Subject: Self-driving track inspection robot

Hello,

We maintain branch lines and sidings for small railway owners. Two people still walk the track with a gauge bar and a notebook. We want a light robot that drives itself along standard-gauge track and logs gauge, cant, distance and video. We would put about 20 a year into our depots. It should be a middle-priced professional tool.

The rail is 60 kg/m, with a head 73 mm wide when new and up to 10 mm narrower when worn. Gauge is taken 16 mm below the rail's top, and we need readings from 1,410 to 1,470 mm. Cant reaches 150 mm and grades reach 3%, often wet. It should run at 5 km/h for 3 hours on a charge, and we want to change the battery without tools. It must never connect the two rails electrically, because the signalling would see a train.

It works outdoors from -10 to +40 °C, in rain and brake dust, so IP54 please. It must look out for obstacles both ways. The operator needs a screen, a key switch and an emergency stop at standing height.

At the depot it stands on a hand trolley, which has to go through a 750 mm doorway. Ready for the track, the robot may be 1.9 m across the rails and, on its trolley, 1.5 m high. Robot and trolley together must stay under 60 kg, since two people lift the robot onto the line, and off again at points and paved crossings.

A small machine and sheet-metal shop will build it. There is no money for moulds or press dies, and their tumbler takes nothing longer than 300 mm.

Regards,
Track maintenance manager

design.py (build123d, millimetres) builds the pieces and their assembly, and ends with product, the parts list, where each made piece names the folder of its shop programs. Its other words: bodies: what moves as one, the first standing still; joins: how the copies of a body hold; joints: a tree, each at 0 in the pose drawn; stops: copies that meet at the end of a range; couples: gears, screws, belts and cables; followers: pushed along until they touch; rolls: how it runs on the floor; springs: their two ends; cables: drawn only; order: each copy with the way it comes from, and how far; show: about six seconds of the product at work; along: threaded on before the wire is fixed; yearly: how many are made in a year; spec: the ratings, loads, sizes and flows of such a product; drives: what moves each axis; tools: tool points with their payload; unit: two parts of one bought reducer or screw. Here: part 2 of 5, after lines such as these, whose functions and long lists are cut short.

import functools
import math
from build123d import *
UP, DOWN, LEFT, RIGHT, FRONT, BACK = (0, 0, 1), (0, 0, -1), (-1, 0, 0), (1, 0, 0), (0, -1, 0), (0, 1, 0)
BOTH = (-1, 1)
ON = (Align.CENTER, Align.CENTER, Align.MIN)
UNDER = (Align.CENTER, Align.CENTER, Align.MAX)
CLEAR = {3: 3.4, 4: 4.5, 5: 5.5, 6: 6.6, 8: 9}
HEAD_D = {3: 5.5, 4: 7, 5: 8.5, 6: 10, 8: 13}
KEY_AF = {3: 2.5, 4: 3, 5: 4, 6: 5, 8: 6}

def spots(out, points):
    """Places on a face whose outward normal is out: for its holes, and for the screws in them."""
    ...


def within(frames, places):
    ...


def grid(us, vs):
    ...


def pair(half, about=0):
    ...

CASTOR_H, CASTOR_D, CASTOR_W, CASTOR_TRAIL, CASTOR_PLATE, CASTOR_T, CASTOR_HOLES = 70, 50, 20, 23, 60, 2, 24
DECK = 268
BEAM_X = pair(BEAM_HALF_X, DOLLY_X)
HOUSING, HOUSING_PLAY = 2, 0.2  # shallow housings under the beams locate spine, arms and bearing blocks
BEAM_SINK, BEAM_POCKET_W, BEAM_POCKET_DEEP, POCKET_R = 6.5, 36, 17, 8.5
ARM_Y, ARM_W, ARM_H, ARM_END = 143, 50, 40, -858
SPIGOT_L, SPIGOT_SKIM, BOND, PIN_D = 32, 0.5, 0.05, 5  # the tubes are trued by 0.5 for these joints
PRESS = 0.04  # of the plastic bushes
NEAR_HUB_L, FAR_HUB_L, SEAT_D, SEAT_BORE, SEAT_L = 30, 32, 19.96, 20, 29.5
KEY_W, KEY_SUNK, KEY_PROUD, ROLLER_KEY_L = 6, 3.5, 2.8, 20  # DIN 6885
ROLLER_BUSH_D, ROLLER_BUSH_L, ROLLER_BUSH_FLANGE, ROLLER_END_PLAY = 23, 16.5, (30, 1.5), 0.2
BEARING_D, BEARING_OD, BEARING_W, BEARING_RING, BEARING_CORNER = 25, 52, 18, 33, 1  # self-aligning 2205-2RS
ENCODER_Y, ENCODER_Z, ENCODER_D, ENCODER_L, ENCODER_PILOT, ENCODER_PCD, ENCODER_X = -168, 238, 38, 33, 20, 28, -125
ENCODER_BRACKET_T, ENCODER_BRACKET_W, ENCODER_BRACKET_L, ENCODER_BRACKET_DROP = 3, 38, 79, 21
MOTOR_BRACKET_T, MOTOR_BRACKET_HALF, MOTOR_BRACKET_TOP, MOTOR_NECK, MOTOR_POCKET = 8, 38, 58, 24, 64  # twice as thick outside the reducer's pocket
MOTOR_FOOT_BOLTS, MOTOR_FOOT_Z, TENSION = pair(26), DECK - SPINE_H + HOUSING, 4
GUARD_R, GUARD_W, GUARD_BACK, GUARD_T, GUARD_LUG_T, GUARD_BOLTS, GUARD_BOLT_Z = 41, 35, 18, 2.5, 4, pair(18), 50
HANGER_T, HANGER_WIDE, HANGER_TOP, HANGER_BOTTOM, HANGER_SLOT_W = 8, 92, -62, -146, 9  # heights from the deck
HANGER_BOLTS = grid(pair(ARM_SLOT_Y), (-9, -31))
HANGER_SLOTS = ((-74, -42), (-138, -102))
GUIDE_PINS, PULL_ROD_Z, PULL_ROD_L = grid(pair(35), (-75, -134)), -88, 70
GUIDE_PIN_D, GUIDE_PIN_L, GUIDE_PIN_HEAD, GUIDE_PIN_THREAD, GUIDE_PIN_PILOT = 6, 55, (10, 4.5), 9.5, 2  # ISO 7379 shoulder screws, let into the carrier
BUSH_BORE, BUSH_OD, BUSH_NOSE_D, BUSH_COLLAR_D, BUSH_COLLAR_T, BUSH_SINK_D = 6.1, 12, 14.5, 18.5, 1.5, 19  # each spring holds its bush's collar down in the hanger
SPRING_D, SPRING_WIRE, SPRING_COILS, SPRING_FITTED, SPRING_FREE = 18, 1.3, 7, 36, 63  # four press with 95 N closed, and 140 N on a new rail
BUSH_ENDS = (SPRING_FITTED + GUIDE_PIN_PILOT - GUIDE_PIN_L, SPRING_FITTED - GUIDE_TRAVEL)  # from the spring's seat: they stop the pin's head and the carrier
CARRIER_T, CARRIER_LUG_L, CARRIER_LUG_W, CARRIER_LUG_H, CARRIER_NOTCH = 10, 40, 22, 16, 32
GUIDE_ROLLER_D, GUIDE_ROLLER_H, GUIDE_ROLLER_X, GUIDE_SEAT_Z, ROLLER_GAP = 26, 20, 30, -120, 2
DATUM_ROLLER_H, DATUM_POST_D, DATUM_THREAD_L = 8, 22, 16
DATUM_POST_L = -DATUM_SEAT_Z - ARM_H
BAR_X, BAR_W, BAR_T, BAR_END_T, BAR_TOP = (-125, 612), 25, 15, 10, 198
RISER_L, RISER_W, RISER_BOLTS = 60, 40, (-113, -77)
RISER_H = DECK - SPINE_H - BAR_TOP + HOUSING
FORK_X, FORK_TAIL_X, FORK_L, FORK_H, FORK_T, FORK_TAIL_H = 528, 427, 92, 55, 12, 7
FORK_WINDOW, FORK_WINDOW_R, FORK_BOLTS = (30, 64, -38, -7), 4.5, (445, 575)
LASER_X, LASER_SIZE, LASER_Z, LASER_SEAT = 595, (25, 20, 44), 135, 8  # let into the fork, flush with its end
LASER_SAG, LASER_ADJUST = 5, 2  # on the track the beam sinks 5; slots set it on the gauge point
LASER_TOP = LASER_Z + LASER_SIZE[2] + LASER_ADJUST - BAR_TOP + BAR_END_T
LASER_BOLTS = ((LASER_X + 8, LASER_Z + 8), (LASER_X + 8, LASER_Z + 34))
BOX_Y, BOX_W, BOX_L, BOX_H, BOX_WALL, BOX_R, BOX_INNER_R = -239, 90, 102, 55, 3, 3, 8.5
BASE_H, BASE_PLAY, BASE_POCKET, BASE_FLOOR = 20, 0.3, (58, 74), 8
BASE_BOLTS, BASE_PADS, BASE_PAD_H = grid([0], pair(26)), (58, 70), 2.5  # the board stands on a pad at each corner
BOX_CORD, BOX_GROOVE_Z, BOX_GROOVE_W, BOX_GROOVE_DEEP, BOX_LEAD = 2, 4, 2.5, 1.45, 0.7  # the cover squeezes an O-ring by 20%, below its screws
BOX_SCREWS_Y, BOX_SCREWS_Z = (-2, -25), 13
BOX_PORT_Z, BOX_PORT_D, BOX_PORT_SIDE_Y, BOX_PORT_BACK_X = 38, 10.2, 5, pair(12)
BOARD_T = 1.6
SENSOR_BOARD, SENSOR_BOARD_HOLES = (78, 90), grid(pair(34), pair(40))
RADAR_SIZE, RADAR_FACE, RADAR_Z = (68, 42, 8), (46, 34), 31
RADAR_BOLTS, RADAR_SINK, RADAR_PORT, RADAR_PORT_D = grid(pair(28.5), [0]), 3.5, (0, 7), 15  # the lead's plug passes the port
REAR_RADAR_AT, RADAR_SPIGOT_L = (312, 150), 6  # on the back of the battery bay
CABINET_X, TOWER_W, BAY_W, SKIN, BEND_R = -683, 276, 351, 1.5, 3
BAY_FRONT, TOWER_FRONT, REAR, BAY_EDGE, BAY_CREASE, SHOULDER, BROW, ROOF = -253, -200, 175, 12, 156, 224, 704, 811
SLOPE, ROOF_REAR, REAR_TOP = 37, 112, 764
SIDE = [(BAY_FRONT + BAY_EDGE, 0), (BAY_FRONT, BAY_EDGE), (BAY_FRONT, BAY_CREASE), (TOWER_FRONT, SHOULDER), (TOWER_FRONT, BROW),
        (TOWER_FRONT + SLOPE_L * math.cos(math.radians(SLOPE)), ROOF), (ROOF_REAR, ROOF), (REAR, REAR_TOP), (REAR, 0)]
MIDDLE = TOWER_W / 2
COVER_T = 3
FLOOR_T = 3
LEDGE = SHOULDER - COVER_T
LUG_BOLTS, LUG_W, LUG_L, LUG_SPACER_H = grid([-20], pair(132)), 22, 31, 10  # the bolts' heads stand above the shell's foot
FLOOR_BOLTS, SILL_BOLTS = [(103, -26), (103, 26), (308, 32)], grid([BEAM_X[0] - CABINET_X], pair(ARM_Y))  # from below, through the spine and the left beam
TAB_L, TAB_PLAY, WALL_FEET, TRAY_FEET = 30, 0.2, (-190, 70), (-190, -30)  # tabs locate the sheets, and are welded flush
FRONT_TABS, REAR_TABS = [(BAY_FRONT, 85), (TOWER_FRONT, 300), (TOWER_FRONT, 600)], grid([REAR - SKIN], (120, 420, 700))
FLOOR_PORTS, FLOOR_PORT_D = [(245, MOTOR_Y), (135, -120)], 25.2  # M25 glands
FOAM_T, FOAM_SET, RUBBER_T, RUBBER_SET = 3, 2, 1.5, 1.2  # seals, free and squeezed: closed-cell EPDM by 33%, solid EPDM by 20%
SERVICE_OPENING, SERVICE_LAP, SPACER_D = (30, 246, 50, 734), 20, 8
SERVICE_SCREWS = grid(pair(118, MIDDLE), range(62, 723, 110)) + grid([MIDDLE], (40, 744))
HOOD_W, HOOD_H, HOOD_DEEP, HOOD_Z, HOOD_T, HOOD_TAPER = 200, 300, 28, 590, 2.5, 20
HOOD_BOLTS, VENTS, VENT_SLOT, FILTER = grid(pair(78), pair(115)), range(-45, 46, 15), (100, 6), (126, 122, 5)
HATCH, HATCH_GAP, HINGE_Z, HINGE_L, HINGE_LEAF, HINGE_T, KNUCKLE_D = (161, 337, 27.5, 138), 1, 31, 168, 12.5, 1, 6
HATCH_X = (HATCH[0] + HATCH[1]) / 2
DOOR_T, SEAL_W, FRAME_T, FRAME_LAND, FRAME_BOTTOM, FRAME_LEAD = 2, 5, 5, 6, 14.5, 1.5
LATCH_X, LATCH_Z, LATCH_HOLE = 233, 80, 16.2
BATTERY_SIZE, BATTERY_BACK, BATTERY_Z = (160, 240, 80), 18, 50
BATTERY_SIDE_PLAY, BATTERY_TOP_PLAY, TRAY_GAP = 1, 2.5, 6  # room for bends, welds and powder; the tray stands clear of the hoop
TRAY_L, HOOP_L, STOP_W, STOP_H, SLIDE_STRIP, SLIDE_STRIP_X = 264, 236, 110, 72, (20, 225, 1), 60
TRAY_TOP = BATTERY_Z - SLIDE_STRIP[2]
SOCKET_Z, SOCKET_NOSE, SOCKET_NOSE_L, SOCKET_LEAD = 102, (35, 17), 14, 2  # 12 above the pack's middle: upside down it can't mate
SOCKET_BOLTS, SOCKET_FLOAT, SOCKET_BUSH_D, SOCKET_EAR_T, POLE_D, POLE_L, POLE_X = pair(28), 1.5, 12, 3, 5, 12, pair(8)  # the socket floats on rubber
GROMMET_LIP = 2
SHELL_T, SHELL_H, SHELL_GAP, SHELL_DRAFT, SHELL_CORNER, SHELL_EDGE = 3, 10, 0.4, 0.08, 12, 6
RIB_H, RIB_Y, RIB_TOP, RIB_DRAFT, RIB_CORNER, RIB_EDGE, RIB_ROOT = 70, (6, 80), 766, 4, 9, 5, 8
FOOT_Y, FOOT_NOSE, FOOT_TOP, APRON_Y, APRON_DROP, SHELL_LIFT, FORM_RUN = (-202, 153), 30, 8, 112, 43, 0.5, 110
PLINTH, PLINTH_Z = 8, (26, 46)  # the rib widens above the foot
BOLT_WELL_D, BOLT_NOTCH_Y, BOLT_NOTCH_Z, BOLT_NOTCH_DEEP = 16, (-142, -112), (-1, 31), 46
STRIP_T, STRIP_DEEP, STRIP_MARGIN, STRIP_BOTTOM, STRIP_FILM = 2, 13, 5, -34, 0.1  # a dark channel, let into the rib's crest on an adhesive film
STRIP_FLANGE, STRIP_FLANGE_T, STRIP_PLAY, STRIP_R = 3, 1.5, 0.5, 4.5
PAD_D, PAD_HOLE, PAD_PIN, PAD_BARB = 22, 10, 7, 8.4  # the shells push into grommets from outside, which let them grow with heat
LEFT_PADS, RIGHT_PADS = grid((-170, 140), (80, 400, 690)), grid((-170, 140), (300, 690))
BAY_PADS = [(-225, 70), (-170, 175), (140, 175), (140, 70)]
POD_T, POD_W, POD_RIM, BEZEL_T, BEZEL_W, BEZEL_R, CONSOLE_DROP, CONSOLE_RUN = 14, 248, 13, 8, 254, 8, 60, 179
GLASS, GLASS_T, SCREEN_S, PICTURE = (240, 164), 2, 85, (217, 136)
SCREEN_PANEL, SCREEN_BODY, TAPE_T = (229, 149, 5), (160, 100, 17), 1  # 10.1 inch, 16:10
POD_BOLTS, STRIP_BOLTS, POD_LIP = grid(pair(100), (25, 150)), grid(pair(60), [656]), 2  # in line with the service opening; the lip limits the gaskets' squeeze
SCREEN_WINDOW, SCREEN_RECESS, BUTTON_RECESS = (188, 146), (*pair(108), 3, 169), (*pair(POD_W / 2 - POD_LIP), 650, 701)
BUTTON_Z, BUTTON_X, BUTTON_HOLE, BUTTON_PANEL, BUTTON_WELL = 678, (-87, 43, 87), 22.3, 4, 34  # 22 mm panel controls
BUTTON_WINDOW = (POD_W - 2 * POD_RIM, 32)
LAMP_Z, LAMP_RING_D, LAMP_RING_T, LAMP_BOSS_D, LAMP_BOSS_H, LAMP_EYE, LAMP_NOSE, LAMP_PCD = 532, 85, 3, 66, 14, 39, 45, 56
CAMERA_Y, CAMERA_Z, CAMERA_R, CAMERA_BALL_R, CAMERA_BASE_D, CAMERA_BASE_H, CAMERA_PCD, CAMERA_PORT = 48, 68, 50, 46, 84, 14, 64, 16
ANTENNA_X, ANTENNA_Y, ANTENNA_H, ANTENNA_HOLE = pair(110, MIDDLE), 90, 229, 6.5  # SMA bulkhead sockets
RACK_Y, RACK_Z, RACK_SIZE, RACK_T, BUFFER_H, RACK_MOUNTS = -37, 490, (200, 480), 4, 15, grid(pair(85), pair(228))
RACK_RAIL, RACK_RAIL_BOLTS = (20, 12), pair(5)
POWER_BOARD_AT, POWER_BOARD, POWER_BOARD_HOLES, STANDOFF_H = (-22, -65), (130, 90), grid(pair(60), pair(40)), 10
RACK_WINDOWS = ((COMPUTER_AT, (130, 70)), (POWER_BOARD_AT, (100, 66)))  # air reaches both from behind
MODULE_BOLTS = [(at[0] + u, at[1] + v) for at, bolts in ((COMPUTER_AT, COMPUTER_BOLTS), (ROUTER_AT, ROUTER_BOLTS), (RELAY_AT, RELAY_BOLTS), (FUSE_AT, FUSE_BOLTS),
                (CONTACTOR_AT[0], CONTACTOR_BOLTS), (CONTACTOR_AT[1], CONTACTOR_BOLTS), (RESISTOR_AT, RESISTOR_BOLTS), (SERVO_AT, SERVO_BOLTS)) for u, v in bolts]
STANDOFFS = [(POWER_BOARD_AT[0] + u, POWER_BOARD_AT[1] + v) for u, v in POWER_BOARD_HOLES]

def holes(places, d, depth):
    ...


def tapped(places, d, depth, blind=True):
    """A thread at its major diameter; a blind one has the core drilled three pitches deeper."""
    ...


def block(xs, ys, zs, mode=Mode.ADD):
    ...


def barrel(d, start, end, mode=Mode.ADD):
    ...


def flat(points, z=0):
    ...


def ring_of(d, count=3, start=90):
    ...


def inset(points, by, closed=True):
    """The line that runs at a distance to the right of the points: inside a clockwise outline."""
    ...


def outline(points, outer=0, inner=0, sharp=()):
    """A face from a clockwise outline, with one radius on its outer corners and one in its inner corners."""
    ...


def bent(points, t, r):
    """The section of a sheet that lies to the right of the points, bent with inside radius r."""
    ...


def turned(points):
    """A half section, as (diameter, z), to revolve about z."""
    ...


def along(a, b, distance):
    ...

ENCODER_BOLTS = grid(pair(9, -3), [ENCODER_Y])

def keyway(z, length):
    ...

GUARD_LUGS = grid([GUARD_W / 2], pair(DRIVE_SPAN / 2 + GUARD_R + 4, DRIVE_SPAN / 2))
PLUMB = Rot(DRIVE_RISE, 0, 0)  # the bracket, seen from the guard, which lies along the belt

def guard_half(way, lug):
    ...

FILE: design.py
def make_belt_guard():
    with BuildPart() as guard:
        add(guard_half(1, 13))
        holes(spots(DOWN, [(x, y, 0) for x, y in GUARD_LUGS]), 2.3, 11)
        bolts = within([PLUMB], spots(RIGHT, [(GUARD_LUG_T, y, GUARD_BOLT_Z) for y in GUARD_BOLTS]))
        block((0, GUARD_LUG_T), (bolts[0].position.Y - 6, bolts[1].position.Y + 6), (GUARD_R - 2, MOTOR_BRACKET_TOP))
        holes(bolts, CLEAR[4], GUARD_LUG_T)
    return guard.part


def make_guard_pan():
    with BuildPart() as pan:
        add(guard_half(-1, GUARD_LUG_T))
        holes(flat(GUARD_LUGS), CLEAR[3], GUARD_LUG_T)
    return pan.part


ENCODER_SPOTS = spots(LEFT, [(-ENCODER_BRACKET_T, y, z) for y, z in ring_of(ENCODER_PCD, start=-90)])


def make_encoder_bracket():
    t, top = ENCODER_BRACKET_T, DECK - ENCODER_Z
    with BuildPart() as bracket:
        with BuildSketch(Plane.XZ):
            add(bent([(-t, -ENCODER_BRACKET_DROP), (-t, top + t), (ENCODER_BRACKET_L, top + t)], t, t + 1))
        extrude(amount=ENCODER_BRACKET_W / 2, both=True)
        holes(spots(RIGHT, [(0, 0, 0)]), ENCODER_PILOT + 0.3, t)
        holes(ENCODER_SPOTS, CLEAR[3], t)
        with BuildSketch(Plane.XY.offset(top)):
            with Locations(*[(BEAM_X[1] + u - ENCODER_X, 0) for u, _ in ENCODER_BOLTS]):
                SlotCenterToCenter(TENSION, CLEAR[5], rotation=90)
        extrude(amount=t, mode=Mode.SUBTRACT)
    return bracket.part


# Side guides: heights are taken from the deck
BUSH_SPOTS = spots(RIGHT, [(0, y, z) for y, z in GUIDE_PINS])
PIN_SPOTS = spots(LEFT, [(0, y, z) for y, z in GUIDE_PINS])


def make_hanger():
    neck, wide = ARM_W / 2, HANGER_WIDE / 2
    with BuildPart() as hanger:
        with BuildSketch(Plane.YZ):
            add(outline([(-neck, 0), (neck, 0), (neck, HANGER_TOP), (wide, HANGER_TOP), (wide, HANGER_BOTTOM), (-wide, HANGER_BOTTOM), (-wide, HANGER_TOP), (-neck, HANGER_TOP)], 5, 6.5))
            for low, high in HANGER_SLOTS:
                with Locations((0, (low + high) / 2)):
                    SlotOverall(high - low, HANGER_SLOT_W, rotation=90, mode=Mode.SUBTRACT)
        extrude(amount=-HANGER_T)
        holes(spots(RIGHT, [(0, y, z) for y, z in HANGER_BOLTS]), CLEAR[5], HANGER_T)
        holes(BUSH_SPOTS, BUSH_OD, HANGER_T)
        holes(BUSH_SPOTS, BUSH_SINK_D, BUSH_COLLAR_T)
        holes(spots(RIGHT, [(0, 0, PULL_ROD_Z)]), CLEAR[8], HANGER_T)
    return hanger.part


def make_carrier():
    wide, notch = HANGER_WIDE / 2, CARRIER_NOTCH / 2
    with BuildPart() as carrier:
        with BuildSketch(Plane.YZ):
            add(outline([(-wide, HANGER_TOP), (wide, HANGER_TOP), (wide, HANGER_BOTTOM), (notch, HANGER_BOTTOM), (notch, GUIDE_SEAT_Z), (-notch, GUIDE_SEAT_Z),
                         (-notch, HANGER_BOTTOM), (-wide, HANGER_BOTTOM)], 5, 6.5))
        extrude(amount=CARRIER_T)
        with BuildSketch(Plane.YZ):  # lug for the roller's stud
            with Locations((0, GUIDE_SEAT_Z + CARRIER_LUG_H / 2)):
                RectangleRounded(CARRIER_LUG_W, CARRIER_LUG_H, 3)
        extrude(amount=CARRIER_LUG_L)
        holes(PIN_SPOTS, GUIDE_PIN_D, GUIDE_PIN_PILOT)
        tapped(PIN_SPOTS, 5, CARRIER_T, blind=False)
        tapped(spots(RIGHT, [(CARRIER_T, 0, PULL_ROD_Z)]), 8, CARRIER_T, blind=False)
        tapped(spots(DOWN, [(GUIDE_ROLLER_X, 0, GUIDE_SEAT_Z)]), 6, CARRIER_LUG_H, blind=False)
    return carrier.part


def make_guide_bush():
    (tail, nose), seat = BUSH_ENDS, BUSH_OD + PRESS
    with BuildPart() as bush:
        revolve(turned([(BUSH_BORE + 0.6, tail), (seat - 1, tail), (seat, tail + 1), (seat, -BUSH_COLLAR_T), (BUSH_COLLAR_D, -BUSH_COLLAR_T), (BUSH_COLLAR_D, 0), (BUSH_NOSE_D, 0),
                        (BUSH_NOSE_D, nose - 1), (BUSH_NOSE_D - 2, nose), (BUSH_BORE, nose), (BUSH_BORE, tail + 0.3)]), Axis.Z)
    return bush.part


def make_guide_spring():
    with BuildPart() as spring:
        barrel(SPRING_D, 0, SPRING_FITTED)
        barrel(SPRING_D - 2 * SPRING_WIRE, 0, SPRING_FITTED, Mode.SUBTRACT)
    return spring.part


def make_datum_post():
    top = DATUM_POST_L + DATUM_THREAD_L
    with BuildPart() as post:
        revolve(turned([(0, 0), (DATUM_POST_D - 2, 0), (DATUM_POST_D, 1), (DATUM_POST_D, DATUM_POST_L - 0.5), (DATUM_POST_D - 1, DATUM_POST_L), (7.8, DATUM_POST_L),
                        (7.8, DATUM_POST_L + 3), (10, DATUM_POST_L + 3), (10, top - 1.2), (7.6, top), (0, top)]), Axis.Z)
        tapped(spots(DOWN, [(0, 0, 0)]), 6, 13)
        holes(spots(RIGHT, [(DATUM_POST_D / 2, 0, DATUM_POST_L / 2)]), CLEAR[6], DATUM_POST_D)  # for a tommy bar
    return post.part


# Gauge bar: x is taken from the middle of the track
def make_gauge_bar():
    with BuildPart() as bar:
        block(BAR_X, pair(BAR_W / 2), (-BAR_T, 0))
        block((FORK_TAIL_X - HOUSING_PLAY, BAR_X[1]), pair(BAR_W), (-BAR_T, -BAR_END_T), Mode.SUBTRACT)
        holes(flat(grid(RISER_BOLTS, [0])), CLEAR[6], BAR_T)
        holes(flat(grid(FORK_BOLTS, [0])), CLEAR[5], BAR_T)
    return bar.part


def make_bar_riser():
    middle = sum(RISER_BOLTS) / 2
    with BuildPart() as riser:
        with BuildSketch():
            RectangleRounded(RISER_L, RISER_W, 3)
        extrude(amount=RISER_H)
        block(pair(RISER_L), pair((BAR_W + HOUSING_PLAY) / 2), (0, HOUSING), Mode.SUBTRACT)  # the housing keeps the bar square to the track
        holes(flat([(x - middle, 0) for x in RISER_BOLTS], RISER_H), CLEAR[6], RISER_H)
    return riser.part


def make_laser_fork():
    tail, (x0, x1, z0, z1) = FORK_TAIL_X - FORK_X, FORK_WINDOW
    with BuildPart() as fork:
        with BuildSketch(Plane.XZ):
            add(outline([(tail, 0), (FORK_L - 8, 0), (FORK_L, -8), (FORK_L, -FORK_H), (0, -FORK_H), (0, -FORK_TAIL_H), (tail, -FORK_TAIL_H)], 2, FORK_WINDOW_R))
            add(outline([(x0, z0), (x0, z1), (x1, z1), (x1, z0)], FORK_WINDOW_R), mode=Mode.SUBTRACT)
        extrude(amount=FORK_T / 2, both=True)
        tapped(flat([(x - FORK_X, 0) for x in FORK_BOLTS]), 5, FORK_TAIL_H, blind=False)
        block((x1 - FORK_WINDOW_R, FORK_L), (-FORK_T / 2, LASER_SEAT - FORK_T / 2), (-FORK_H, LASER_TOP), Mode.SUBTRACT)
        with BuildSketch(Plane.XZ):
            with Locations(*[(x - FORK_X, z - BAR_TOP + BAR_END_T) for x, z in LASER_BOLTS]):
                SlotCenterToCenter(2 * LASER_ADJUST, CLEAR[3], rotation=90)
        extrude(amount=FORK_T / 2, both=True, mode=Mode.SUBTRACT)
    return fork.part


# Sensor box
def box_screws(width):
    return [spot for s in BOTH for spot in spots((s, 0, 0), [(s * width / 2, y, BOX_SCREWS_Z) for y in BOX_SCREWS_Y])]


BOX_PORTS = [Plane((-BOX_W / 2, BOX_PORT_SIDE_Y, BOX_PORT_Z), x_dir=DOWN, z_dir=LEFT).location] + spots(BACK, [(x, BOX_L / 2, BOX_PORT_Z) for x in BOX_PORT_BACK_X])
BOX_FRONT = Plane((0, -BOX_L / 2, RADAR_Z), x_dir=RIGHT, z_dir=FRONT).location


def box_inside(inward):
    """The outline at a distance inside the cover's walls."""
    with BuildSketch() as face:
        RectangleRounded(BOX_W - 2 * (BOX_WALL + inward), BOX_L - 2 * (BOX_WALL + inward), BOX_INNER_R - inward)
    return face.sketch


def make_box_base():
    gap = BASE_PLAY / 2
    with BuildPart() as base:
        extrude(box_inside(gap), amount=BASE_H)
        with BuildSketch(Plane.XY.offset(BOX_GROOVE_Z)):
            add(box_inside(0))
            add(box_inside(gap + BOX_GROOVE_DEEP), mode=Mode.SUBTRACT)
        extrude(amount=BOX_GROOVE_W, mode=Mode.SUBTRACT)
        with BuildSketch(Plane.XY.offset(BASE_FLOOR)):
            RectangleRounded(*BASE_POCKET, POCKET_R)
        extrude(amount=BASE_H, mode=Mode.SUBTRACT)
        with BuildSketch(Plane.XY.offset(BASE_H)):
            Rectangle(BASE_PADS[0], BOX_L)
            Rectangle(BOX_W, BASE_PADS[1])
        extrude(amount=-BASE_PAD_H, mode=Mode.SUBTRACT)
        holes(flat(BASE_BOLTS, BASE_FLOOR), CLEAR[4], BASE_FLOOR)
        tapped(flat(SENSOR_BOARD_HOLES, BASE_H), 3, 8)
        tapped(box_screws(BOX_W - 2 * (BOX_WALL + gap)), 4, 8)
    return base.part


def make_box_cover():
    with BuildPart() as cover:
        with BuildSketch():
            RectangleRounded(BOX_W, BOX_L, BOX_R)
        extrude(amount=BOX_H)
        extrude(box_inside(0), amount=BOX_H - BOX_WALL, mode=Mode.SUBTRACT)
        extrude(box_inside(-BOX_LEAD), amount=BOX_LEAD / math.tan(math.radians(30)), taper=30, mode=Mode.SUBTRACT)  # leads the O-ring in
        holes(box_screws(BOX_W), CLEAR[4], BOX_WALL)
        holes(BOX_PORTS, BOX_PORT_D, BOX_WALL)
        tapped(within([BOX_FRONT], flat(RADAR_BOLTS)), 4, BOX_WALL, blind=False)
        holes([BOX_FRONT * Pos(RADAR_PORT)], RADAR_PORT_D, BOX_WALL)
    return cover.part


def make_radar_gasket():  # it seals the port and both screw holes
    with BuildPart() as gasket:
        with BuildSketch():
            RectangleRounded(RADAR_SIZE[0] - 1, RADAR_SIZE[1] - 1, 3)
            with Locations(RADAR_PORT):
                Circle(RADAR_PORT_D / 2, mode=Mode.SUBTRACT)
            with Locations(*RADAR_BOLTS):
                Circle(CLEAR[4] / 2, mode=Mode.SUBTRACT)
        extrude(amount=RUBBER_T)
    return gasket.part


def board(size, bolts):
    with BuildPart() as pcb:
        with BuildSketch():
            RectangleRounded(*size, 4)
        extrude(amount=BOARD_T)
        holes(flat(bolts, BOARD_T), 3.2, BOARD_T)
    return pcb.part


def make_sensor_board():
    return board(SENSOR_BOARD, SENSOR_BOARD_HOLES)


def make_power_board():
    return board(POWER_BOARD, POWER_BOARD_HOLES)


# Cabinet: one TIG-welded shell of 1.5 mm sheet on a 3 mm floor
SLOPE_FACE = Plane((MIDDLE, TOWER_FRONT, BROW), x_dir=RIGHT, z_dir=(0, -math.sin(math.radians(SLOPE)), math.cos(math.radians(SLOPE))))
TOWER_FACE = Plane((MIDDLE, TOWER_FRONT, 0), x_dir=RIGHT, z_dir=FRONT)
BAY_FACE = Plane((0, BAY_FRONT, 0), x_dir=RIGHT, z_dir=FRONT)
ROOF_SEAM = along(SIDE[6], SIDE[7], 40)
INSIDE = inset(SIDE, SKIN)
WALL = [along(INSIDE[0], INSIDE[1], (FLOOR_T - SKIN) * math.sqrt(2)), *INSIDE[1:8], (REAR - SKIN, FLOOR_T)]
CLINCH = {4: (5.4, 7.9, 2), 6: (8.7, 11, 4)}  # self-clinching nuts: hole, body, height
RADAR_NUTS = [(REAR_RADAR_AT[0] + u, REAR_RADAR_AT[1] + v) for u, v in RADAR_BOLTS]
RAIL_SCREWS = [(RACK_Y - RACK_T - BUFFER_H - RACK_RAIL[1] / 2, RACK_Z + rail + v) for rail in pair(RACK_MOUNTS[-1][1]) for v in RACK_RAIL_BOLTS]


def window(x0, x1, y0, y1, r):
    return outline([(x0, y0), (x0, y1), (x1, y1), (x1, y0)], r)


def openings(middle, size, bolts):
    with BuildSketch() as cut:
        with Locations((0, middle)):
            RectangleRounded(*size, 4)
        with Locations(*bolts):
            Circle(CLEAR[4] / 2)
    return cut.sketch


def screen_openings():
    return openings(SCREEN_S, SCREEN_WINDOW, POD_BOLTS)


def button_openings():
    return openings(BUTTON_Z, BUTTON_WINDOW, STRIP_BOLTS)


def notches(tabs, below=0):
    """Room in a skin's edges for the walls' tabs."""
    for y, z in tabs:
        for x in (0, (TOWER_W if z > LEDGE else BAY_W) - SKIN):
            block((x, x + SKIN), (y, y + SKIN), (z - (TAB_L + TAB_PLAY) / 2 - below, z + (TAB_L + TAB_PLAY) / 2), Mode.SUBTRACT)


def make_front_skin():
    step = along(SIDE[3], SIDE[2], 4)
    across = inset([SIDE[2], step], 10, False)[1]
    with BuildPart() as skin:
        with BuildSketch(Plane.YZ):
            add(bent([along(SIDE[0], SIDE[1], FLOOR_T * math.sqrt(2)), *SIDE[1:7], ROOF_SEAM], SKIN, BEND_R))
        extrude(amount=BAY_W)
        with BuildSketch(Plane.YZ.offset(TOWER_W)):  # above the shoulder it is only as wide as the tower
            add(outline([along(across, step, 30), (BAY_FRONT, ROOF + 1), (REAR, ROOF + 1), (REAR, across[1]), across]))
        extrude(amount=BAY_W, mode=Mode.SUBTRACT)
        with BuildSketch(BAY_FACE):
            add(window(*HATCH, 4))
        with BuildSketch(TOWER_FACE):
            add(button_openings())
            with Locations((0, LAMP_Z)):
                Circle(LAMP_NOSE / 2 + 0.25)
                with Locations(*ring_of(LAMP_PCD)):
                    Circle(CLEAR[3] / 2)
        with BuildSketch(SLOPE_FACE):
            add(screen_openings())
        with BuildSketch(Plane.XY.offset(ROOF)):
            with Locations(*grid(ANTENNA_X, [ANTENNA_Y])):
                Circle(ANTENNA_HOLE / 2)
            with Locations((MIDDLE, CAMERA_Y)):
                Circle(CAMERA_PORT / 2)
                with Locations(*ring_of(CAMERA_PCD)):
                    Circle(CLEAR[4] / 2)
        extrude(amount=-SKIN, mode=Mode.SUBTRACT)
        notches(FRONT_TABS, SKIN)  # longer below, as the skin comes on aslant
    return skin.part


def make_back_skin():
    with BuildPart() as skin:
        with BuildSketch(Plane.YZ):
            add(bent([ROOF_SEAM, SIDE[7], (REAR, FLOOR_T)], SKIN, BEND_R))
        extrude(amount=BAY_W)
        block((TOWER_W, BAY_W), (0, REAR), (LEDGE, ROOF), Mode.SUBTRACT)
        with BuildSketch(Plane.XZ.offset(-REAR)):
            add(window(*SERVICE_OPENING, 6))
            with Locations(*SERVICE_SCREWS, *RADAR_NUTS):
                Circle(CLINCH[4][0] / 2)
            with Locations(Pos(REAR_RADAR_AT) * Pos(RADAR_PORT)):
                Circle(RADAR_PORT_D / 2)
        extrude(amount=SKIN, mode=Mode.SUBTRACT)
        notches(REAR_TABS)
    return skin.part


def wall_face():
    with BuildSketch() as face:
        add(outline(WALL, BEND_R, BEND_R + SKIN, sharp=(0, 8)))
        with Locations(*FRONT_TABS, *REAR_TABS):
            Rectangle(SKIN, TAB_L, align=(Align.MIN, Align.CENTER))
        with Locations(*grid(WALL_FEET, [FLOOR_T / 2])):
            Rectangle(TAB_L, FLOOR_T)
        with Locations(*RAIL_SCREWS):
            Circle(CLEAR[4] / 2, mode=Mode.SUBTRACT)
    return face.sketch


def make_left_wall():
    with BuildPart() as wall:
        with BuildSketch(Plane.YZ):
            add(wall_face())
            with Locations(*LEFT_PADS):
                Circle(PAD_HOLE / 2, mode=Mode.SUBTRACT)
        extrude(amount=SKIN)
    return wall.part


def make_right_wall():
    with BuildPart() as wall:
        with BuildSketch(Plane.XZ.offset(-REAR)):
            add(bent([(TOWER_W, ROOF), (TOWER_W, LEDGE), (BAY_W, LEDGE), (BAY_W, 0)], SKIN, BEND_R))
        extrude(amount=REAR - BAY_FRONT)
        with BuildSketch(Plane.YZ):
            add(wall_face())
            add(window(BAY_FRONT, TOWER_FRONT + SKIN, LEDGE - BEND_R - SKIN - 1, ROOF, 0), mode=Mode.SUBTRACT)  # square edges across both bends; the corner is welded shut
            with Locations(*RIGHT_PADS, *BAY_PADS):
                Circle(PAD_HOLE / 2, mode=Mode.SUBTRACT)
        extrude(amount=BAY_W, mode=Mode.INTERSECT)
    return wall.part


def make_cabinet_floor():
    front = SIDE[0][0] - FLOOR_T
    lugs = [p for _, y in LUG_BOLTS for p in ((0, y - LUG_W / 2), (-LUG_L, y - LUG_W / 2), (-LUG_L, y + LUG_W / 2), (0, y + LUG_W / 2))]
    with BuildPart() as floor:
        with BuildSketch():
            add(outline([(0, front), *lugs, (0, REAR), (BAY_W, REAR), (BAY_W, front)], 5, 2, sharp=(0, 9, 10, 11)))
            with Locations(*LUG_BOLTS):
                Circle(CLEAR[6] / 2, mode=Mode.SUBTRACT)
            with Locations(*FLOOR_BOLTS, *SILL_BOLTS):
                Circle(CLINCH[6][0] / 2, mode=Mode.SUBTRACT)
            with Locations(*grid((0, BAY_W), WALL_FEET)):
                Rectangle(2 * SKIN, TAB_L + TAB_PLAY, mode=Mode.SUBTRACT)
            with Locations(*grid(pair(HOOP_HALF - SKIN / 2, HATCH_X) + pair(TRAY_HALF - SKIN / 2, HATCH_X), TRAY_FEET)):
                Rectangle(2 * SKIN, TAB_L + TAB_PLAY, mode=Mode.SUBTRACT)
            with Locations(*FLOOR_PORTS):
                Circle(FLOOR_PORT_D / 2, mode=Mode.SUBTRACT)
        extrude(amount=FLOOR_T)
    return floor.part


HOOP_HALF = BATTERY_SIZE[0] / 2 + BATTERY_SIDE_PLAY + SLIDE_STRIP[2] + SKIN
HOOP_TOP = BATTERY_Z + BATTERY_SIZE[2] + BATTERY_TOP_PLAY + SLIDE_STRIP[2] + SKIN
TRAY_HALF = HOOP_HALF - SKIN - TRAY_GAP


def feet(half, back):
    """Tabs under both legs of a channel whose origin lies at y = back."""
    for side, y in grid(BOTH, TRAY_FEET):
        block((side * (half - SKIN), side * half), pair(TAB_L / 2, y - back), (0, FLOOR_T))


def make_battery_tray():
    half = TRAY_HALF
    with BuildPart() as tray:
        with BuildSketch(Plane.XZ):
            add(bent([(-half, FLOOR_T), (-half, TRAY_TOP), (half, TRAY_TOP), (half, FLOOR_T)], SKIN, BEND_R))
        extrude(amount=TRAY_L)
        block(pair(half), (-TRAY_L, FRAME_T + 1 - TRAY_L), (0, BAY_EDGE), Mode.SUBTRACT)  # clears the skin's lower edge
        feet(half, BATTERY_BACK)
    return tray.part


def make_battery_hoop():
    start = BEND_R + SKIN + 2
    with BuildPart() as hoop:
        with BuildSketch(Plane.XZ.offset(start)):
            add(bent([(-HOOP_HALF, FLOOR_T), (-HOOP_HALF, HOOP_TOP), (HOOP_HALF, HOOP_TOP), (HOOP_HALF, FLOOR_T)], SKIN, BEND_R))
        extrude(amount=HOOP_L - start)
        feet(HOOP_HALF, BATTERY_BACK - BEND_R)
        with BuildSketch(Plane.YZ):  # the stop that carries the socket
            add(bent([(-start, HOOP_TOP), (BEND_R + SKIN, HOOP_TOP), (BEND_R + SKIN, HOOP_TOP - STOP_H)], SKIN, BEND_R))
        extrude(amount=STOP_W / 2, both=True)
        with BuildSketch(Plane.XZ.offset(-BEND_R)):
            with Locations((0, SOCKET_Z)):
                RectangleRounded(*(size + 2 * SOCKET_FLOAT for size in SOCKET_NOSE), 2)
        extrude(amount=-SKIN, mode=Mode.SUBTRACT)
        holes(spots(BACK, [(x, BEND_R + SKIN, SOCKET_Z) for x in SOCKET_BOLTS]), 4, SKIN)
    return hoop.part


def make_rack_rail():
    with BuildPart() as rail:
        Box(TOWER_W - 2 * SKIN, *RACK_RAIL, align=UNDER)
        for s in BOTH:  # screwed between the walls, which it spaces for welding
            tapped(spots((s, 0, 0), [(s * (MIDDLE - SKIN), v, -RACK_RAIL[1] / 2) for v in RACK_RAIL_BOLTS]), 4, 10)
        tapped(flat(grid(pair(RACK_MOUNTS[-1][0]), [0])), 4, RACK_RAIL[1], blind=False)
    return rail.part

def make_electronics_plate():
    with BuildPart() as plate:
        with BuildSketch():
            RectangleRounded(*RACK_SIZE, 6)
            for middle, size in RACK_WINDOWS:
                with Locations(middle):
                    RectangleRounded(*size, 8, mode=Mode.SUBTRACT)
        extrude(amount=-RACK_T)
        holes(flat(RACK_MOUNTS), CLEAR[4], RACK_T)
        tapped(flat(MODULE_BOLTS), 4, RACK_T, blind=False)
        tapped(flat(STANDOFFS), 3, RACK_T, blind=False)
    return plate.part


DOOR = (HATCH[0] + HATCH_GAP, HATCH[1] - HATCH_GAP, 2 * HINGE_Z - HATCH[2], HATCH[3] - HATCH_GAP)
SEAL = (*DOOR[:2], HINGE_Z + HINGE_LEAF + 0.5, DOOR[3])
THROAT = (SEAL[0] + SEAL_W, SEAL[1] - SEAL_W, SEAL[2] + SEAL_W, SEAL[3] - SEAL_W)


def make_battery_door():
    with BuildPart() as door:
        with BuildSketch():
            add(window(*DOOR, 3))
            with Locations((LATCH_X, LATCH_Z)):
                Circle(LATCH_HOLE / 2, mode=Mode.SUBTRACT)
        extrude(amount=DOOR_T)
    return door.part


def make_hatch_frame():  # its rebate holds the seal, and drains through the hinge
    x0, x1, _, z1 = HATCH
    with BuildPart() as frame:
        with BuildSketch():
            add(window(x0 - FRAME_LAND, x1 + FRAME_LAND, FRAME_BOTTOM, z1 + FRAME_LAND, 4))
            add(window(*THROAT, 4.5), mode=Mode.SUBTRACT)
        extrude(amount=-FRAME_T)
        chamfer(frame.faces().sort_by(Axis.Z)[0].inner_wires()[0].edges(), FRAME_LEAD)  # leads the latch's tongue on
        with BuildSketch():
            add(window(x0 - 1, x1 + 1, HINGE_Z - HINGE_LEAF - 0.5, z1 + 1, 4.5))
        extrude(amount=-FOAM_SET, mode=Mode.SUBTRACT)
    return frame.part


def make_hatch_seal():
    with BuildPart() as seal:
        with BuildSketch():
            add(window(*SEAL, 3))
            add(window(*THROAT, 4.5), mode=Mode.SUBTRACT)
        extrude(amount=FOAM_T)
    return seal.part


def service_face(hole):
    x0, x1, z0, z1 = SERVICE_OPENING
    with BuildSketch() as face:
        add(window(x0 - SERVICE_LAP, x1 + SERVICE_LAP, z0 - SERVICE_LAP, z1 + SERVICE_LAP, 8))
        with Locations(*SERVICE_SCREWS):
            Circle(hole / 2, mode=Mode.SUBTRACT)
    return face.sketch


def make_service_door():
    with BuildPart() as door:
        with BuildSketch():
            add(service_face(CLEAR[4]))
            with Locations(*[(MIDDLE, HOOD_Z + z) for z in VENTS]):
                SlotOverall(*VENT_SLOT, mode=Mode.SUBTRACT)
            with Locations(*[(MIDDLE + u, HOOD_Z + v) for u, v in HOOD_BOLTS]):
                Circle(CLEAR[4] / 2, mode=Mode.SUBTRACT)
        extrude(amount=-SKIN)
    return door.part


def make_door_gasket():  # like every seal it is drawn free; spacers set its squeeze
    with BuildPart() as gasket:
        with BuildSketch():
            add(service_face(SPACER_D))
            add(window(*SERVICE_OPENING, 6), mode=Mode.SUBTRACT)
        extrude(amount=-FOAM_T)
    return gasket.part


def make_vent_filter():
    with BuildPart() as mat:
        with BuildSketch():
            RectangleRounded(*FILTER[:2], 5)
        extrude(amount=FILTER[2])
    return mat.part


def make_rear_hood():
    with BuildPart() as hood:
        for wall, mode in ((0, Mode.ADD), (HOOD_T, Mode.SUBTRACT)):
            for z, taper in ((0, 0), (HOOD_DEEP - wall, HOOD_TAPER * (1 - wall / HOOD_DEEP))):
                with BuildSketch(Plane.XY.offset(z)):
                    RectangleRounded(HOOD_W - taper - 2.2 * wall, HOOD_H - 2 * taper - 2.5 * wall, 14 - wall)
            loft(ruled=True, mode=mode)
        with Locations(*HOOD_BOLTS):
            Cylinder(5.5, HOOD_DEEP - 1, align=ON)
        holes(spots(DOWN, [(u, v, 0) for u, v in HOOD_BOLTS]), 5, 9)
        block(pair(VENT_SLOT[0] / 2), (-HOOD_H / 2, HOOD_TAPER - HOOD_H / 2), (0, 10), Mode.SUBTRACT)  # the vents breathe downward
    return hood.part


# Vacuum-formed shells. Each body is the outside at wall = 0 and the forming tool at wall = SHELL_T; run carries the tool on past the rim.
def tray_body(points, way, wall, run):
    with BuildPart() as body:
        for height in (-run, SHELL_H - wall):
            with BuildSketch(Plane.YZ.offset(way * height)):
                add(outline(inset(points, wall + height * SHELL_DRAFT)))
        loft(ruled=True)
        fillet([e for e in body.edges() if e.bounding_box().size.X > 1], SHELL_CORNER - wall)
        fillet(body.faces().sort_by(Axis.X)[-(way > 0)].edges(), SHELL_EDGE - wall)
    return body.part


def rib_line(grown, bottom):
    """Up the rib's front, over its top and down its rear."""
    flank = [(PLINTH, bottom), (PLINTH, PLINTH_Z[0]), (0, PLINTH_Z[1]), (0, RIB_TOP + grown)]
    return [(RIB_Y[0] - grown - out, z) for out, z in flank] + [(RIB_Y[1] + grown + out, z) for out, z in flank[::-1]]


def strip_outline(inward):
    return outline(rib_line(-STRIP_MARGIN - inward, STRIP_BOTTOM + inward), STRIP_R, 2 * STRIP_R)


def rib_outline(grow):
    """The rib and the foot, grown by their draft: 0 at the crest, 1 at the wall."""
    d, low = grow * RIB_DRAFT, 20 - FORM_RUN
    front, rear = FOOT_Y[0] - grow * FOOT_NOSE, FOOT_Y[1] + d
    return [(front, low), (front, FOOT_TOP + d), *rib_line(d, FOOT_TOP + d), (rear, FOOT_TOP + d), (rear, low)]


@functools.cache
def left_body(wall, run=-SHELL_GAP):
    with BuildPart() as body:
        for height in (SHELL_GAP, RIB_H - wall):
            with BuildSketch(Plane.YZ.offset(-height)):
                add(outline(inset(rib_outline(1 - height / RIB_H), wall)))
        loft(ruled=True)
        armpit = lambda e: RIB_Y[0] - 25 < e.center().Y < RIB_Y[1] + 25 and e.center().Z < RIB_TOP / 2 and abs(e.center().Z - PLINTH_Z[0]) > 5
        fillet([e for e in body.edges() if e.bounding_box().size.X > 1 and armpit(e)], RIB_ROOT + wall)
        fillet([e for e in body.edges() if e.bounding_box().size.X > 1 and not armpit(e)], RIB_CORNER - wall)
        fillet(body.faces().sort_by(Axis.X)[0].edges(), RIB_EDGE - wall)
        add(tray_body([(BAY_FRONT, -FORM_RUN), *SIDE[2:-1], (REAR, -FORM_RUN)], -1, wall, run))
        panel = [f for f in body.faces().filter_by(GeomType.PLANE) if abs(f.center().X + SHELL_H - wall) < 0.01][0]
        fillet(panel.inner_wires()[0].edges(), RIB_ROOT + wall)
    return body.part


SHELL_TRIM = [(BAY_FRONT - 25, BAY_EDGE + 25), (BAY_FRONT + BAY_EDGE - SHELL_LIFT, SHELL_LIFT), (-APRON_Y, SHELL_LIFT), (-APRON_Y, -APRON_DROP), (APRON_Y, -APRON_DROP),
              (APRON_Y, SHELL_LIFT), (REAR + 10, SHELL_LIFT)]
TRIM_R = 8.5


def shell_offcut():
    return outline(SHELL_TRIM + [(REAR + 10, -FORM_RUN - 10), (BAY_FRONT - 25, -FORM_RUN - 10)], TRIM_R, TRIM_R, sharp=(0, 6, 7, 8))


def make_left_shell():
    with BuildPart() as shell:
        add(left_body(0))
        add(left_body(SHELL_T), mode=Mode.SUBTRACT)
        with BuildSketch(Plane.YZ):
            add(shell_offcut())
        extrude(amount=-RIB_H, mode=Mode.SUBTRACT)
        with BuildSketch(Plane.YZ.offset(-RIB_H)):
            add(strip_outline(STRIP_FLANGE - STRIP_PLAY))
        extrude(amount=2 * SHELL_T, mode=Mode.SUBTRACT)
        with BuildSketch(Plane.YZ):  # a key reaches the cabinet's bolts, through a notch in front and a well behind
            add(window(*BOLT_NOTCH_Y, *BOLT_NOTCH_Z, 6.5))
        extrude(amount=-BOLT_NOTCH_DEEP, mode=Mode.SUBTRACT)
        holes(flat(LUG_BOLTS[1:], FOOT_TOP + 2 * RIB_DRAFT), BOLT_WELL_D, FOOT_TOP + 2 * RIB_DRAFT)
    return shell.part


RIGHT_OUTLINE = [*SIDE[3:-1], (REAR, SHOULDER)]
BAY_OUTLINE = [*SIDE[:4], (REAR, SHOULDER), SIDE[-1]]


def tray_shell(points):  # mirrors the left shell's rim
    with BuildPart() as shell:
        add(tray_body(points, 1, 0, -SHELL_GAP))
        add(tray_body(points, 1, SHELL_T, -SHELL_GAP), mode=Mode.SUBTRACT)
    return shell.part


def make_right_shell():
    return tray_shell(RIGHT_OUTLINE)


def make_bay_shell():
    return tray_shell(BAY_OUTLINE)


def make_shell_pad():
    top, barb = SHELL_H - SHELL_T, -SKIN - GROMMET_LIP
    with BuildPart() as pad:
        revolve(turned([(0, barb - 5), (PAD_PIN - 3, barb - 5), (PAD_BARB, barb - 0.5), (PAD_BARB, barb), (PAD_PIN, barb), (PAD_PIN, GROMMET_LIP), (PAD_D, GROMMET_LIP), (PAD_D, top), (0, top)]), Axis.Z)
    return pad.part


def make_shoulder_cover():
    with BuildPart() as cover:
        with BuildSketch():
            add(window(BEND_R, BAY_W - TOWER_W, TOWER_FRONT - 3, REAR, 2))
        extrude(amount=COVER_T)
    return cover.part


def make_dark_strip():
    with BuildPart() as strip:
        for inward, depth, mode in ((0, STRIP_FLANGE_T, Mode.ADD), (STRIP_FLANGE, STRIP_DEEP + STRIP_T, Mode.ADD), (STRIP_FLANGE + STRIP_T, STRIP_DEEP, Mode.SUBTRACT)):
            with BuildSketch(Plane.YZ.offset(-STRIP_FLANGE_T)):
                add(strip_outline(inward))
            extrude(amount=depth, mode=mode)
    return strip.part


# Console
def console_band(lift, t, short, r):
    """The section of a plate that follows the brow, lift above the skin."""
    line = [(TOWER_FRONT, BROW - CONSOLE_DROP + short), SIDE[4], along(SIDE[4], SIDE[5], CONSOLE_RUN - short)]
    outer, inner = inset(line, -lift - t, False), inset(line, -lift, False)
    return outline(outer + inner[::-1], r + 2 * (t > BEZEL_T), r, sharp=(0, 2, 3, 5))


POD_SPOTS = [face.location * spot for face, bolts in ((SLOPE_FACE, POD_BOLTS), (TOWER_FACE, STRIP_BOLTS)) for spot in spots(DOWN, [(u, v, FOAM_SET) for u, v in bolts])]


def make_console_pod():
    with BuildPart() as pod:
        with BuildSketch(Plane.YZ.offset(MIDDLE)):
            add(console_band(0, POD_T, 4, BEND_R + SKIN))
        extrude(amount=POD_W / 2, both=True)
        for face, middle, size, recess in ((SLOPE_FACE, SCREEN_S, SCREEN_WINDOW, SCREEN_RECESS), (TOWER_FACE, BUTTON_Z, BUTTON_WINDOW, BUTTON_RECESS)):
            with BuildSketch(face):
                with Locations((0, middle)):
                    RectangleRounded(*size, 4)
            extrude(amount=POD_T, mode=Mode.SUBTRACT)
            with BuildSketch(face):
                add(window(*recess, 3))
            extrude(amount=FOAM_SET, mode=Mode.SUBTRACT)
        holes(POD_SPOTS, 5, 9)
    return pod.part


def pod_gasket(recess, cut):
    with BuildPart() as gasket:
        with BuildSketch():
            add(window(*(edge + way * 0.3 for edge, way in zip(recess, (1, -1, 1, -1))), 3))
            add(cut, mode=Mode.SUBTRACT)
        extrude(amount=FOAM_T)
    return gasket.part


def make_screen_gasket():
    return pod_gasket(SCREEN_RECESS, screen_openings())


def make_button_gasket():
    return pod_gasket(BUTTON_RECESS, button_openings())


def flange_gasket(d, bore, pcd, screw):
    with BuildPart() as gasket:
        with BuildSketch():
            Circle(d / 2)
            Circle(bore / 2, mode=Mode.SUBTRACT)
            with Locations(*ring_of(pcd)):
                Circle(CLEAR[screw] / 2, mode=Mode.SUBTRACT)
        extrude(amount=RUBBER_T)
    return gasket.part


def make_camera_gasket():
    return flange_gasket(CAMERA_BASE_D - 2, CAMERA_PCD - 16, CAMERA_PCD, 4)


def make_lamp_gasket():
    return flange_gasket(LAMP_BOSS_D, LAMP_NOSE + 1, LAMP_PCD, 3)


BUTTONS = [TOWER_FACE.location * Pos(x, BUTTON_Z, POD_T + BEZEL_T) for x in BUTTON_X]
SCREEN = SLOPE_FACE.location * Pos(0, SCREEN_S, POD_T + BEZEL_T)


def make_console_bezel():
    with BuildPart() as bezel:
        with BuildSketch(Plane.YZ.offset(MIDDLE)):
            add(console_band(POD_T, BEZEL_T, 0, BEND_R + SKIN + 2))
        extrude(amount=BEZEL_W / 2, both=True)
        fillet([e for e in bezel.edges().filter_by(GeomType.LINE) if abs(e.length - BEZEL_T) < 0.01], BEZEL_R)
        back = SLOPE_FACE.offset(POD_T + BEZEL_T - 0.01), TOWER_FACE.offset(POD_T + BEZEL_T - 0.01)
        face = [e for e in bezel.edges() if e.length < BEZEL_W - 0.1 and max(p.to_local_coords(e @ 0.5).Z for p in back) > -1]
        fillet(face, 2.5)
        with BuildSketch(Plane(SCREEN)):
            RectangleRounded(GLASS[0] + 2, GLASS[1] + 2, 4)
        extrude(amount=-GLASS_T - TAPE_T, mode=Mode.SUBTRACT)
        with BuildSketch(Plane(SCREEN)):
            RectangleRounded(SCREEN_PANEL[0] + 2, SCREEN_PANEL[1] + 2, 2)
        extrude(amount=-BEZEL_T, mode=Mode.SUBTRACT)
        holes(BUTTONS, BUTTON_HOLE, BEZEL_T)
        holes([b * Pos(0, 0, -BUTTON_PANEL) for b in BUTTONS], BUTTON_WELL, BEZEL_T)
    return bezel.part


def make_lamp_bezel():
    lip = LAMP_BOSS_H - 3
    with BuildPart() as bezel:
        revolve(turned([(LAMP_NOSE + 1, 0), (LAMP_RING_D, 0), (LAMP_RING_D, 1), (LAMP_RING_D - 4, LAMP_RING_T), (LAMP_BOSS_D, LAMP_RING_T), (LAMP_BOSS_D, LAMP_BOSS_H - 1.5),
                        (LAMP_BOSS_D - 3, LAMP_BOSS_H), (LAMP_BOSS_D - 12, LAMP_BOSS_H), (LAMP_BOSS_D - 14, LAMP_BOSS_H - 1), (LAMP_EYE + 2, LAMP_BOSS_H - 1),
                        (LAMP_EYE, LAMP_BOSS_H - 2), (LAMP_EYE, lip), (LAMP_NOSE, lip), (LAMP_NOSE, 0.5)]), Axis.Z)
        tapped(spots(DOWN, [(u, v, 0) for u, v in ring_of(LAMP_PCD)]), 3, 8)
    return bezel.part


# Standard parts
def hexagon(af, start, end, mode=Mode.ADD):
    with BuildSketch(Plane.XY.offset(start)) as six:
        RegularPolygon(af / 2, 6, major_radius=False)
    extrude(six.sketch, amount=end - start, mode=mode)


def shank(d, length):
    return [(0, -length), (0.8 * d, -length), (d, 0.1 * d - length)]


@functools.cache
def cap_screw(d, length):  # ISO 4762
    with BuildPart() as screw:
        revolve(turned(shank(d, length) + [(d, 0), (HEAD_D[d], 0), (HEAD_D[d], 0.9 * d), (0.9 * HEAD_D[d], d), (0, d)]), Axis.Z)
        hexagon(KEY_AF[d], 0.45 * d, d, Mode.SUBTRACT)
    return screw.part


@functools.cache
def button_screw(d, length):  # ISO 7380
    head, high = (14 if d == 8 else 10.5 if d == 6 else 1.9 * d), 0.55 * d
    with BuildPart() as screw:
        revolve(turned(shank(d, length) + [(d, 0), (head, 0), (head, 0.15 * high), (0.85 * head, 0.55 * high), (0.5 * head, high), (0, high)]), Axis.Z)
        hexagon(0.62 * d, 0.4 * high, high, Mode.SUBTRACT)
    return screw.part


def flanged_screw(d, length):  # ISO 7380-2
    with BuildPart() as screw:
        add(button_screw(d, length))
        barrel(2.35 * d, 0, 0.2 * d)
    return screw.part


def make_pan_screw():  # 2.9 x 13, for plastics
    with BuildPart() as screw:
        revolve(turned([(0, -13), (2.9, -11), (2.9, 0), (5.5, 0), (5.5, 1.4), (3.6, 2.4), (0, 2.4)]), Axis.Z)
        block(pair(1.5), pair(0.35), (1, 2.4), Mode.SUBTRACT)
        block(pair(0.35), pair(1.5), (1, 2.4), Mode.SUBTRACT)
    return screw.part


def sunk_screw(d, length):  # ISO 10642
    with BuildPart() as screw:
        revolve(turned(shank(d, length) + [(d, -0.62 * d), (2.24 * d, 0), (0, 0)]), Axis.Z)
        hexagon(0.6 * d, -0.4 * d, 0, Mode.SUBTRACT)
    return screw.part


def hex_bolt(d, length):  # ISO 4017
    with BuildPart() as bolt:
        revolve(turned(shank(d, length) + [(d, 0), (0, 0)]), Axis.Z)
        hexagon({5: 8, 8: 13}[d], 0, 0.68 * d)
    return bolt.part


def set_screw(d, length):  # ISO 4026
    with BuildPart() as screw:
        revolve(turned(shank(d, length) + [(d, 0), (0, 0)]), Axis.Z)
        hexagon(d / 2, -length / 2.5, 0, Mode.SUBTRACT)
    return screw.part


@functools.cache
def sleeve(d, bore, start, end):
    with BuildPart() as ring:
        barrel(d, start, end)
        if bore:
            barrel(bore, start, end, Mode.SUBTRACT)
    return ring.part


def nut(af, bore, high):
    with BuildPart() as six:
        hexagon(af, 0, high)
        barrel(bore, 0, high, Mode.SUBTRACT)
    return six.part


def clinch_nut(d):
    hole, body, high = CLINCH[d]
    with BuildPart() as clinch:
        revolve(turned([(d, -0.9), (hole, -0.9), (hole, 0), (body, 0), (body, high), (d, high)]), Axis.Z)
    return clinch.part


def lock_nut(d):  # ISO 10511
    af, body, high = {3: (5.5, 2.4, 4), 4: (7, 3.2, 5)}[d]
    with BuildPart() as lock:
        add(nut(af, d, body))
        add(sleeve(af - 0.3, d, body, high))
    return lock.part


def spring_pin(length):  # ISO 8752, along x
    with BuildPart() as pin:
        with BuildSketch(Plane.YZ):
            Circle(PIN_D / 2)
            Circle(PIN_D / 2 - 1, mode=Mode.SUBTRACT)
            Rectangle(0.6, PIN_D, align=(Align.CENTER, Align.MIN), mode=Mode.SUBTRACT)
        extrude(amount=length / 2, both=True)
    return pin.part


def make_bearing_inner_ring():
    d, corner = BEARING_D, BEARING_CORNER
    with BuildPart() as ring:
        revolve(turned([(d, corner), (d + 2 * corner, 0), (BEARING_RING, 0), (BEARING_RING, BEARING_W), (d + 2 * corner, BEARING_W), (d, BEARING_W - corner)]), Axis.Z)
    return ring.part


def make_roller_bush():
    (flange, t), bore = ROLLER_BUSH_FLANGE, SEAT_BORE + 0.04
    with BuildPart() as bush:
        revolve(turned([(bore, t), (flange, t), (flange, 0), (ROLLER_BUSH_D + PRESS, 0), (ROLLER_BUSH_D + PRESS, t - ROLLER_BUSH_L), (bore, t - ROLLER_BUSH_L)]), Axis.Z)
    return bush.part


def make_slot_nut():
    with BuildPart() as stone:
        with BuildSketch(Plane.YZ):
            add(outline([(-3.9, 1.2), (3.9, 1.2), (3.9, 0), (6.75, 0), (6.75, -4), (4.35, -6.4), (-4.35, -6.4), (-6.75, -4), (-6.75, 0), (-3.9, 0)]))
        extrude(amount=10, both=True)
        barrel(6, -7, 2, Mode.SUBTRACT)
    return stone.part


def make_wing_nut():  # DIN 315 M8
    with BuildPart() as wings:
        with BuildSketch(Plane.XZ):
            add(outline([(-6, 2), (-20, 13), (-20, 20.8), (-12, 20.8), (-5, 10), (5, 10), (12, 20.8), (20, 20.8), (20, 13), (6, 2)], 3, sharp=(0, 9)))
        extrude(amount=1.6, both=True)
        Cone(8, 6.4, 10.4, align=ON)
        barrel(8, 0, 21, Mode.SUBTRACT)
    return wings.part


def make_guide_pin():  # ISO 7379, standing on its shoulder
    (head, high), ground, top = GUIDE_PIN_HEAD, GUIDE_PIN_D - 0.02, GUIDE_PIN_L + GUIDE_PIN_HEAD[1]
    with BuildPart() as pin:
        revolve(turned(shank(5, GUIDE_PIN_THREAD) + [(5, 0), (ground, 0), (ground, GUIDE_PIN_L), (head, GUIDE_PIN_L), (head, top - 0.5), (head - 1, top), (0, top)]), Axis.Z)
        hexagon(3, top - high / 2, top, Mode.SUBTRACT)
    return pin.part


def parallel_key(length):
    with BuildPart() as key:
        extrude(keyway(0, length), amount=KEY_W)
    return key.part


def circlip(inner, outer, t, lug):
    with BuildPart() as ring:
        with BuildSketch():
            Circle(outer / 2)
            Circle(inner / 2, mode=Mode.SUBTRACT)
            with Locations(*grid([lug], pair(5))):
                Circle(2.3)
                Circle(1, mode=Mode.SUBTRACT)
            Rectangle(outer, 4.2, align=(Align.MIN, Align.CENTER), mode=Mode.SUBTRACT)
        extrude(amount=t)
    return ring.part


def grommet(hole, bore, t):
    with BuildPart() as ring:
        revolve(turned([(bore, GROMMET_LIP), (hole + 4, GROMMET_LIP), (hole + 4, 0), (hole, 0), (hole, -t), (1.25 * hole, -t), (1.1 * hole, -t - GROMMET_LIP), (bore, -t - GROMMET_LIP)]), Axis.Z)
    return ring.part


def gland(bores):  # M25 x 1.5, with its sealing ring and an insert for several cables
    with BuildPart() as body:
        revolve(turned([(0, -9), (25, -9), (25, 0), (29, 0), (29, 25), (22, 30), (0, 30)]), Axis.Z)
        hexagon(30, 1, 7)
        hexagon(30, 11, 23)
        for u, v, d in bores.values():
            holes(flat([(u, v)], 30), d + 0.1, 39)
    return body.part


def make_standoff():
    with BuildPart() as post:
        hexagon(5.5, 0, STANDOFF_H)
        barrel(3, -6, 0)
        barrel(3, STANDOFF_H - 6, STANDOFF_H, Mode.SUBTRACT)
    return post.part


def make_rubber_buffer():
    with BuildPart() as buffer:
        barrel(15, 0, BUFFER_H)
        barrel(4, -10, 0)
        barrel(4, BUFFER_H - 6, BUFFER_H, Mode.SUBTRACT)
    return buffer.part


# Castor: the wheel trails at +x, the brake pedal points the other way
CASTOR_AXLE = Pos(CASTOR_TRAIL, 0, CASTOR_D / 2 - CASTOR_H) * Rot(90, 0, 0)


def make_castor_plate():
    with BuildPart() as plate:
        with BuildSketch():
            RectangleRounded(CASTOR_PLATE, CASTOR_PLATE, 5)
            with GridLocations(2 * CASTOR_HOLES, 2 * CASTOR_HOLES, 2, 2):
                Circle(3.1, mode=Mode.SUBTRACT)
        extrude(amount=-CASTOR_T)
        revolve(turned([(0, -CASTOR_T), (37, -CASTOR_T), (33, -6), (8, -6), (8, -12.2), (11, -12.2), (10, -14), (0, -14)]), Axis.Z)
    return plate.part


def make_castor_fork():
    with BuildPart() as fork:
        with BuildSketch(Plane.XZ):
            with Locations((CASTOR_TRAIL, CASTOR_D / 2 - CASTOR_H)):
                Circle(7)
            with Locations((5, -12)):
                Rectangle(46, 4)
            make_hull()
        extrude(amount=14.5, both=True)
        block((-20, 40), pair(12.5), (-CASTOR_H, -12), Mode.SUBTRACT)
        revolve(turned([(8.2, -6.2), (36, -6.2), (40, -10), (40, -12), (8.2, -12)]), Axis.Z)
        barrel(8.2, -12, 0, Mode.SUBTRACT)
        with Locations(CASTOR_AXLE):
            Cylinder(3, 29)
            with Locations((0, 0, -15.5), (0, 0, 15.5)):
                Cylinder(5, 2)
        with BuildSketch(Plane.XZ):  # brake pedal
            add(bent([(-38, -44), (-20, -44), (-12, -24), (-12, -11)], 2, 2))
        extrude(amount=9, both=True)
    return fork.part
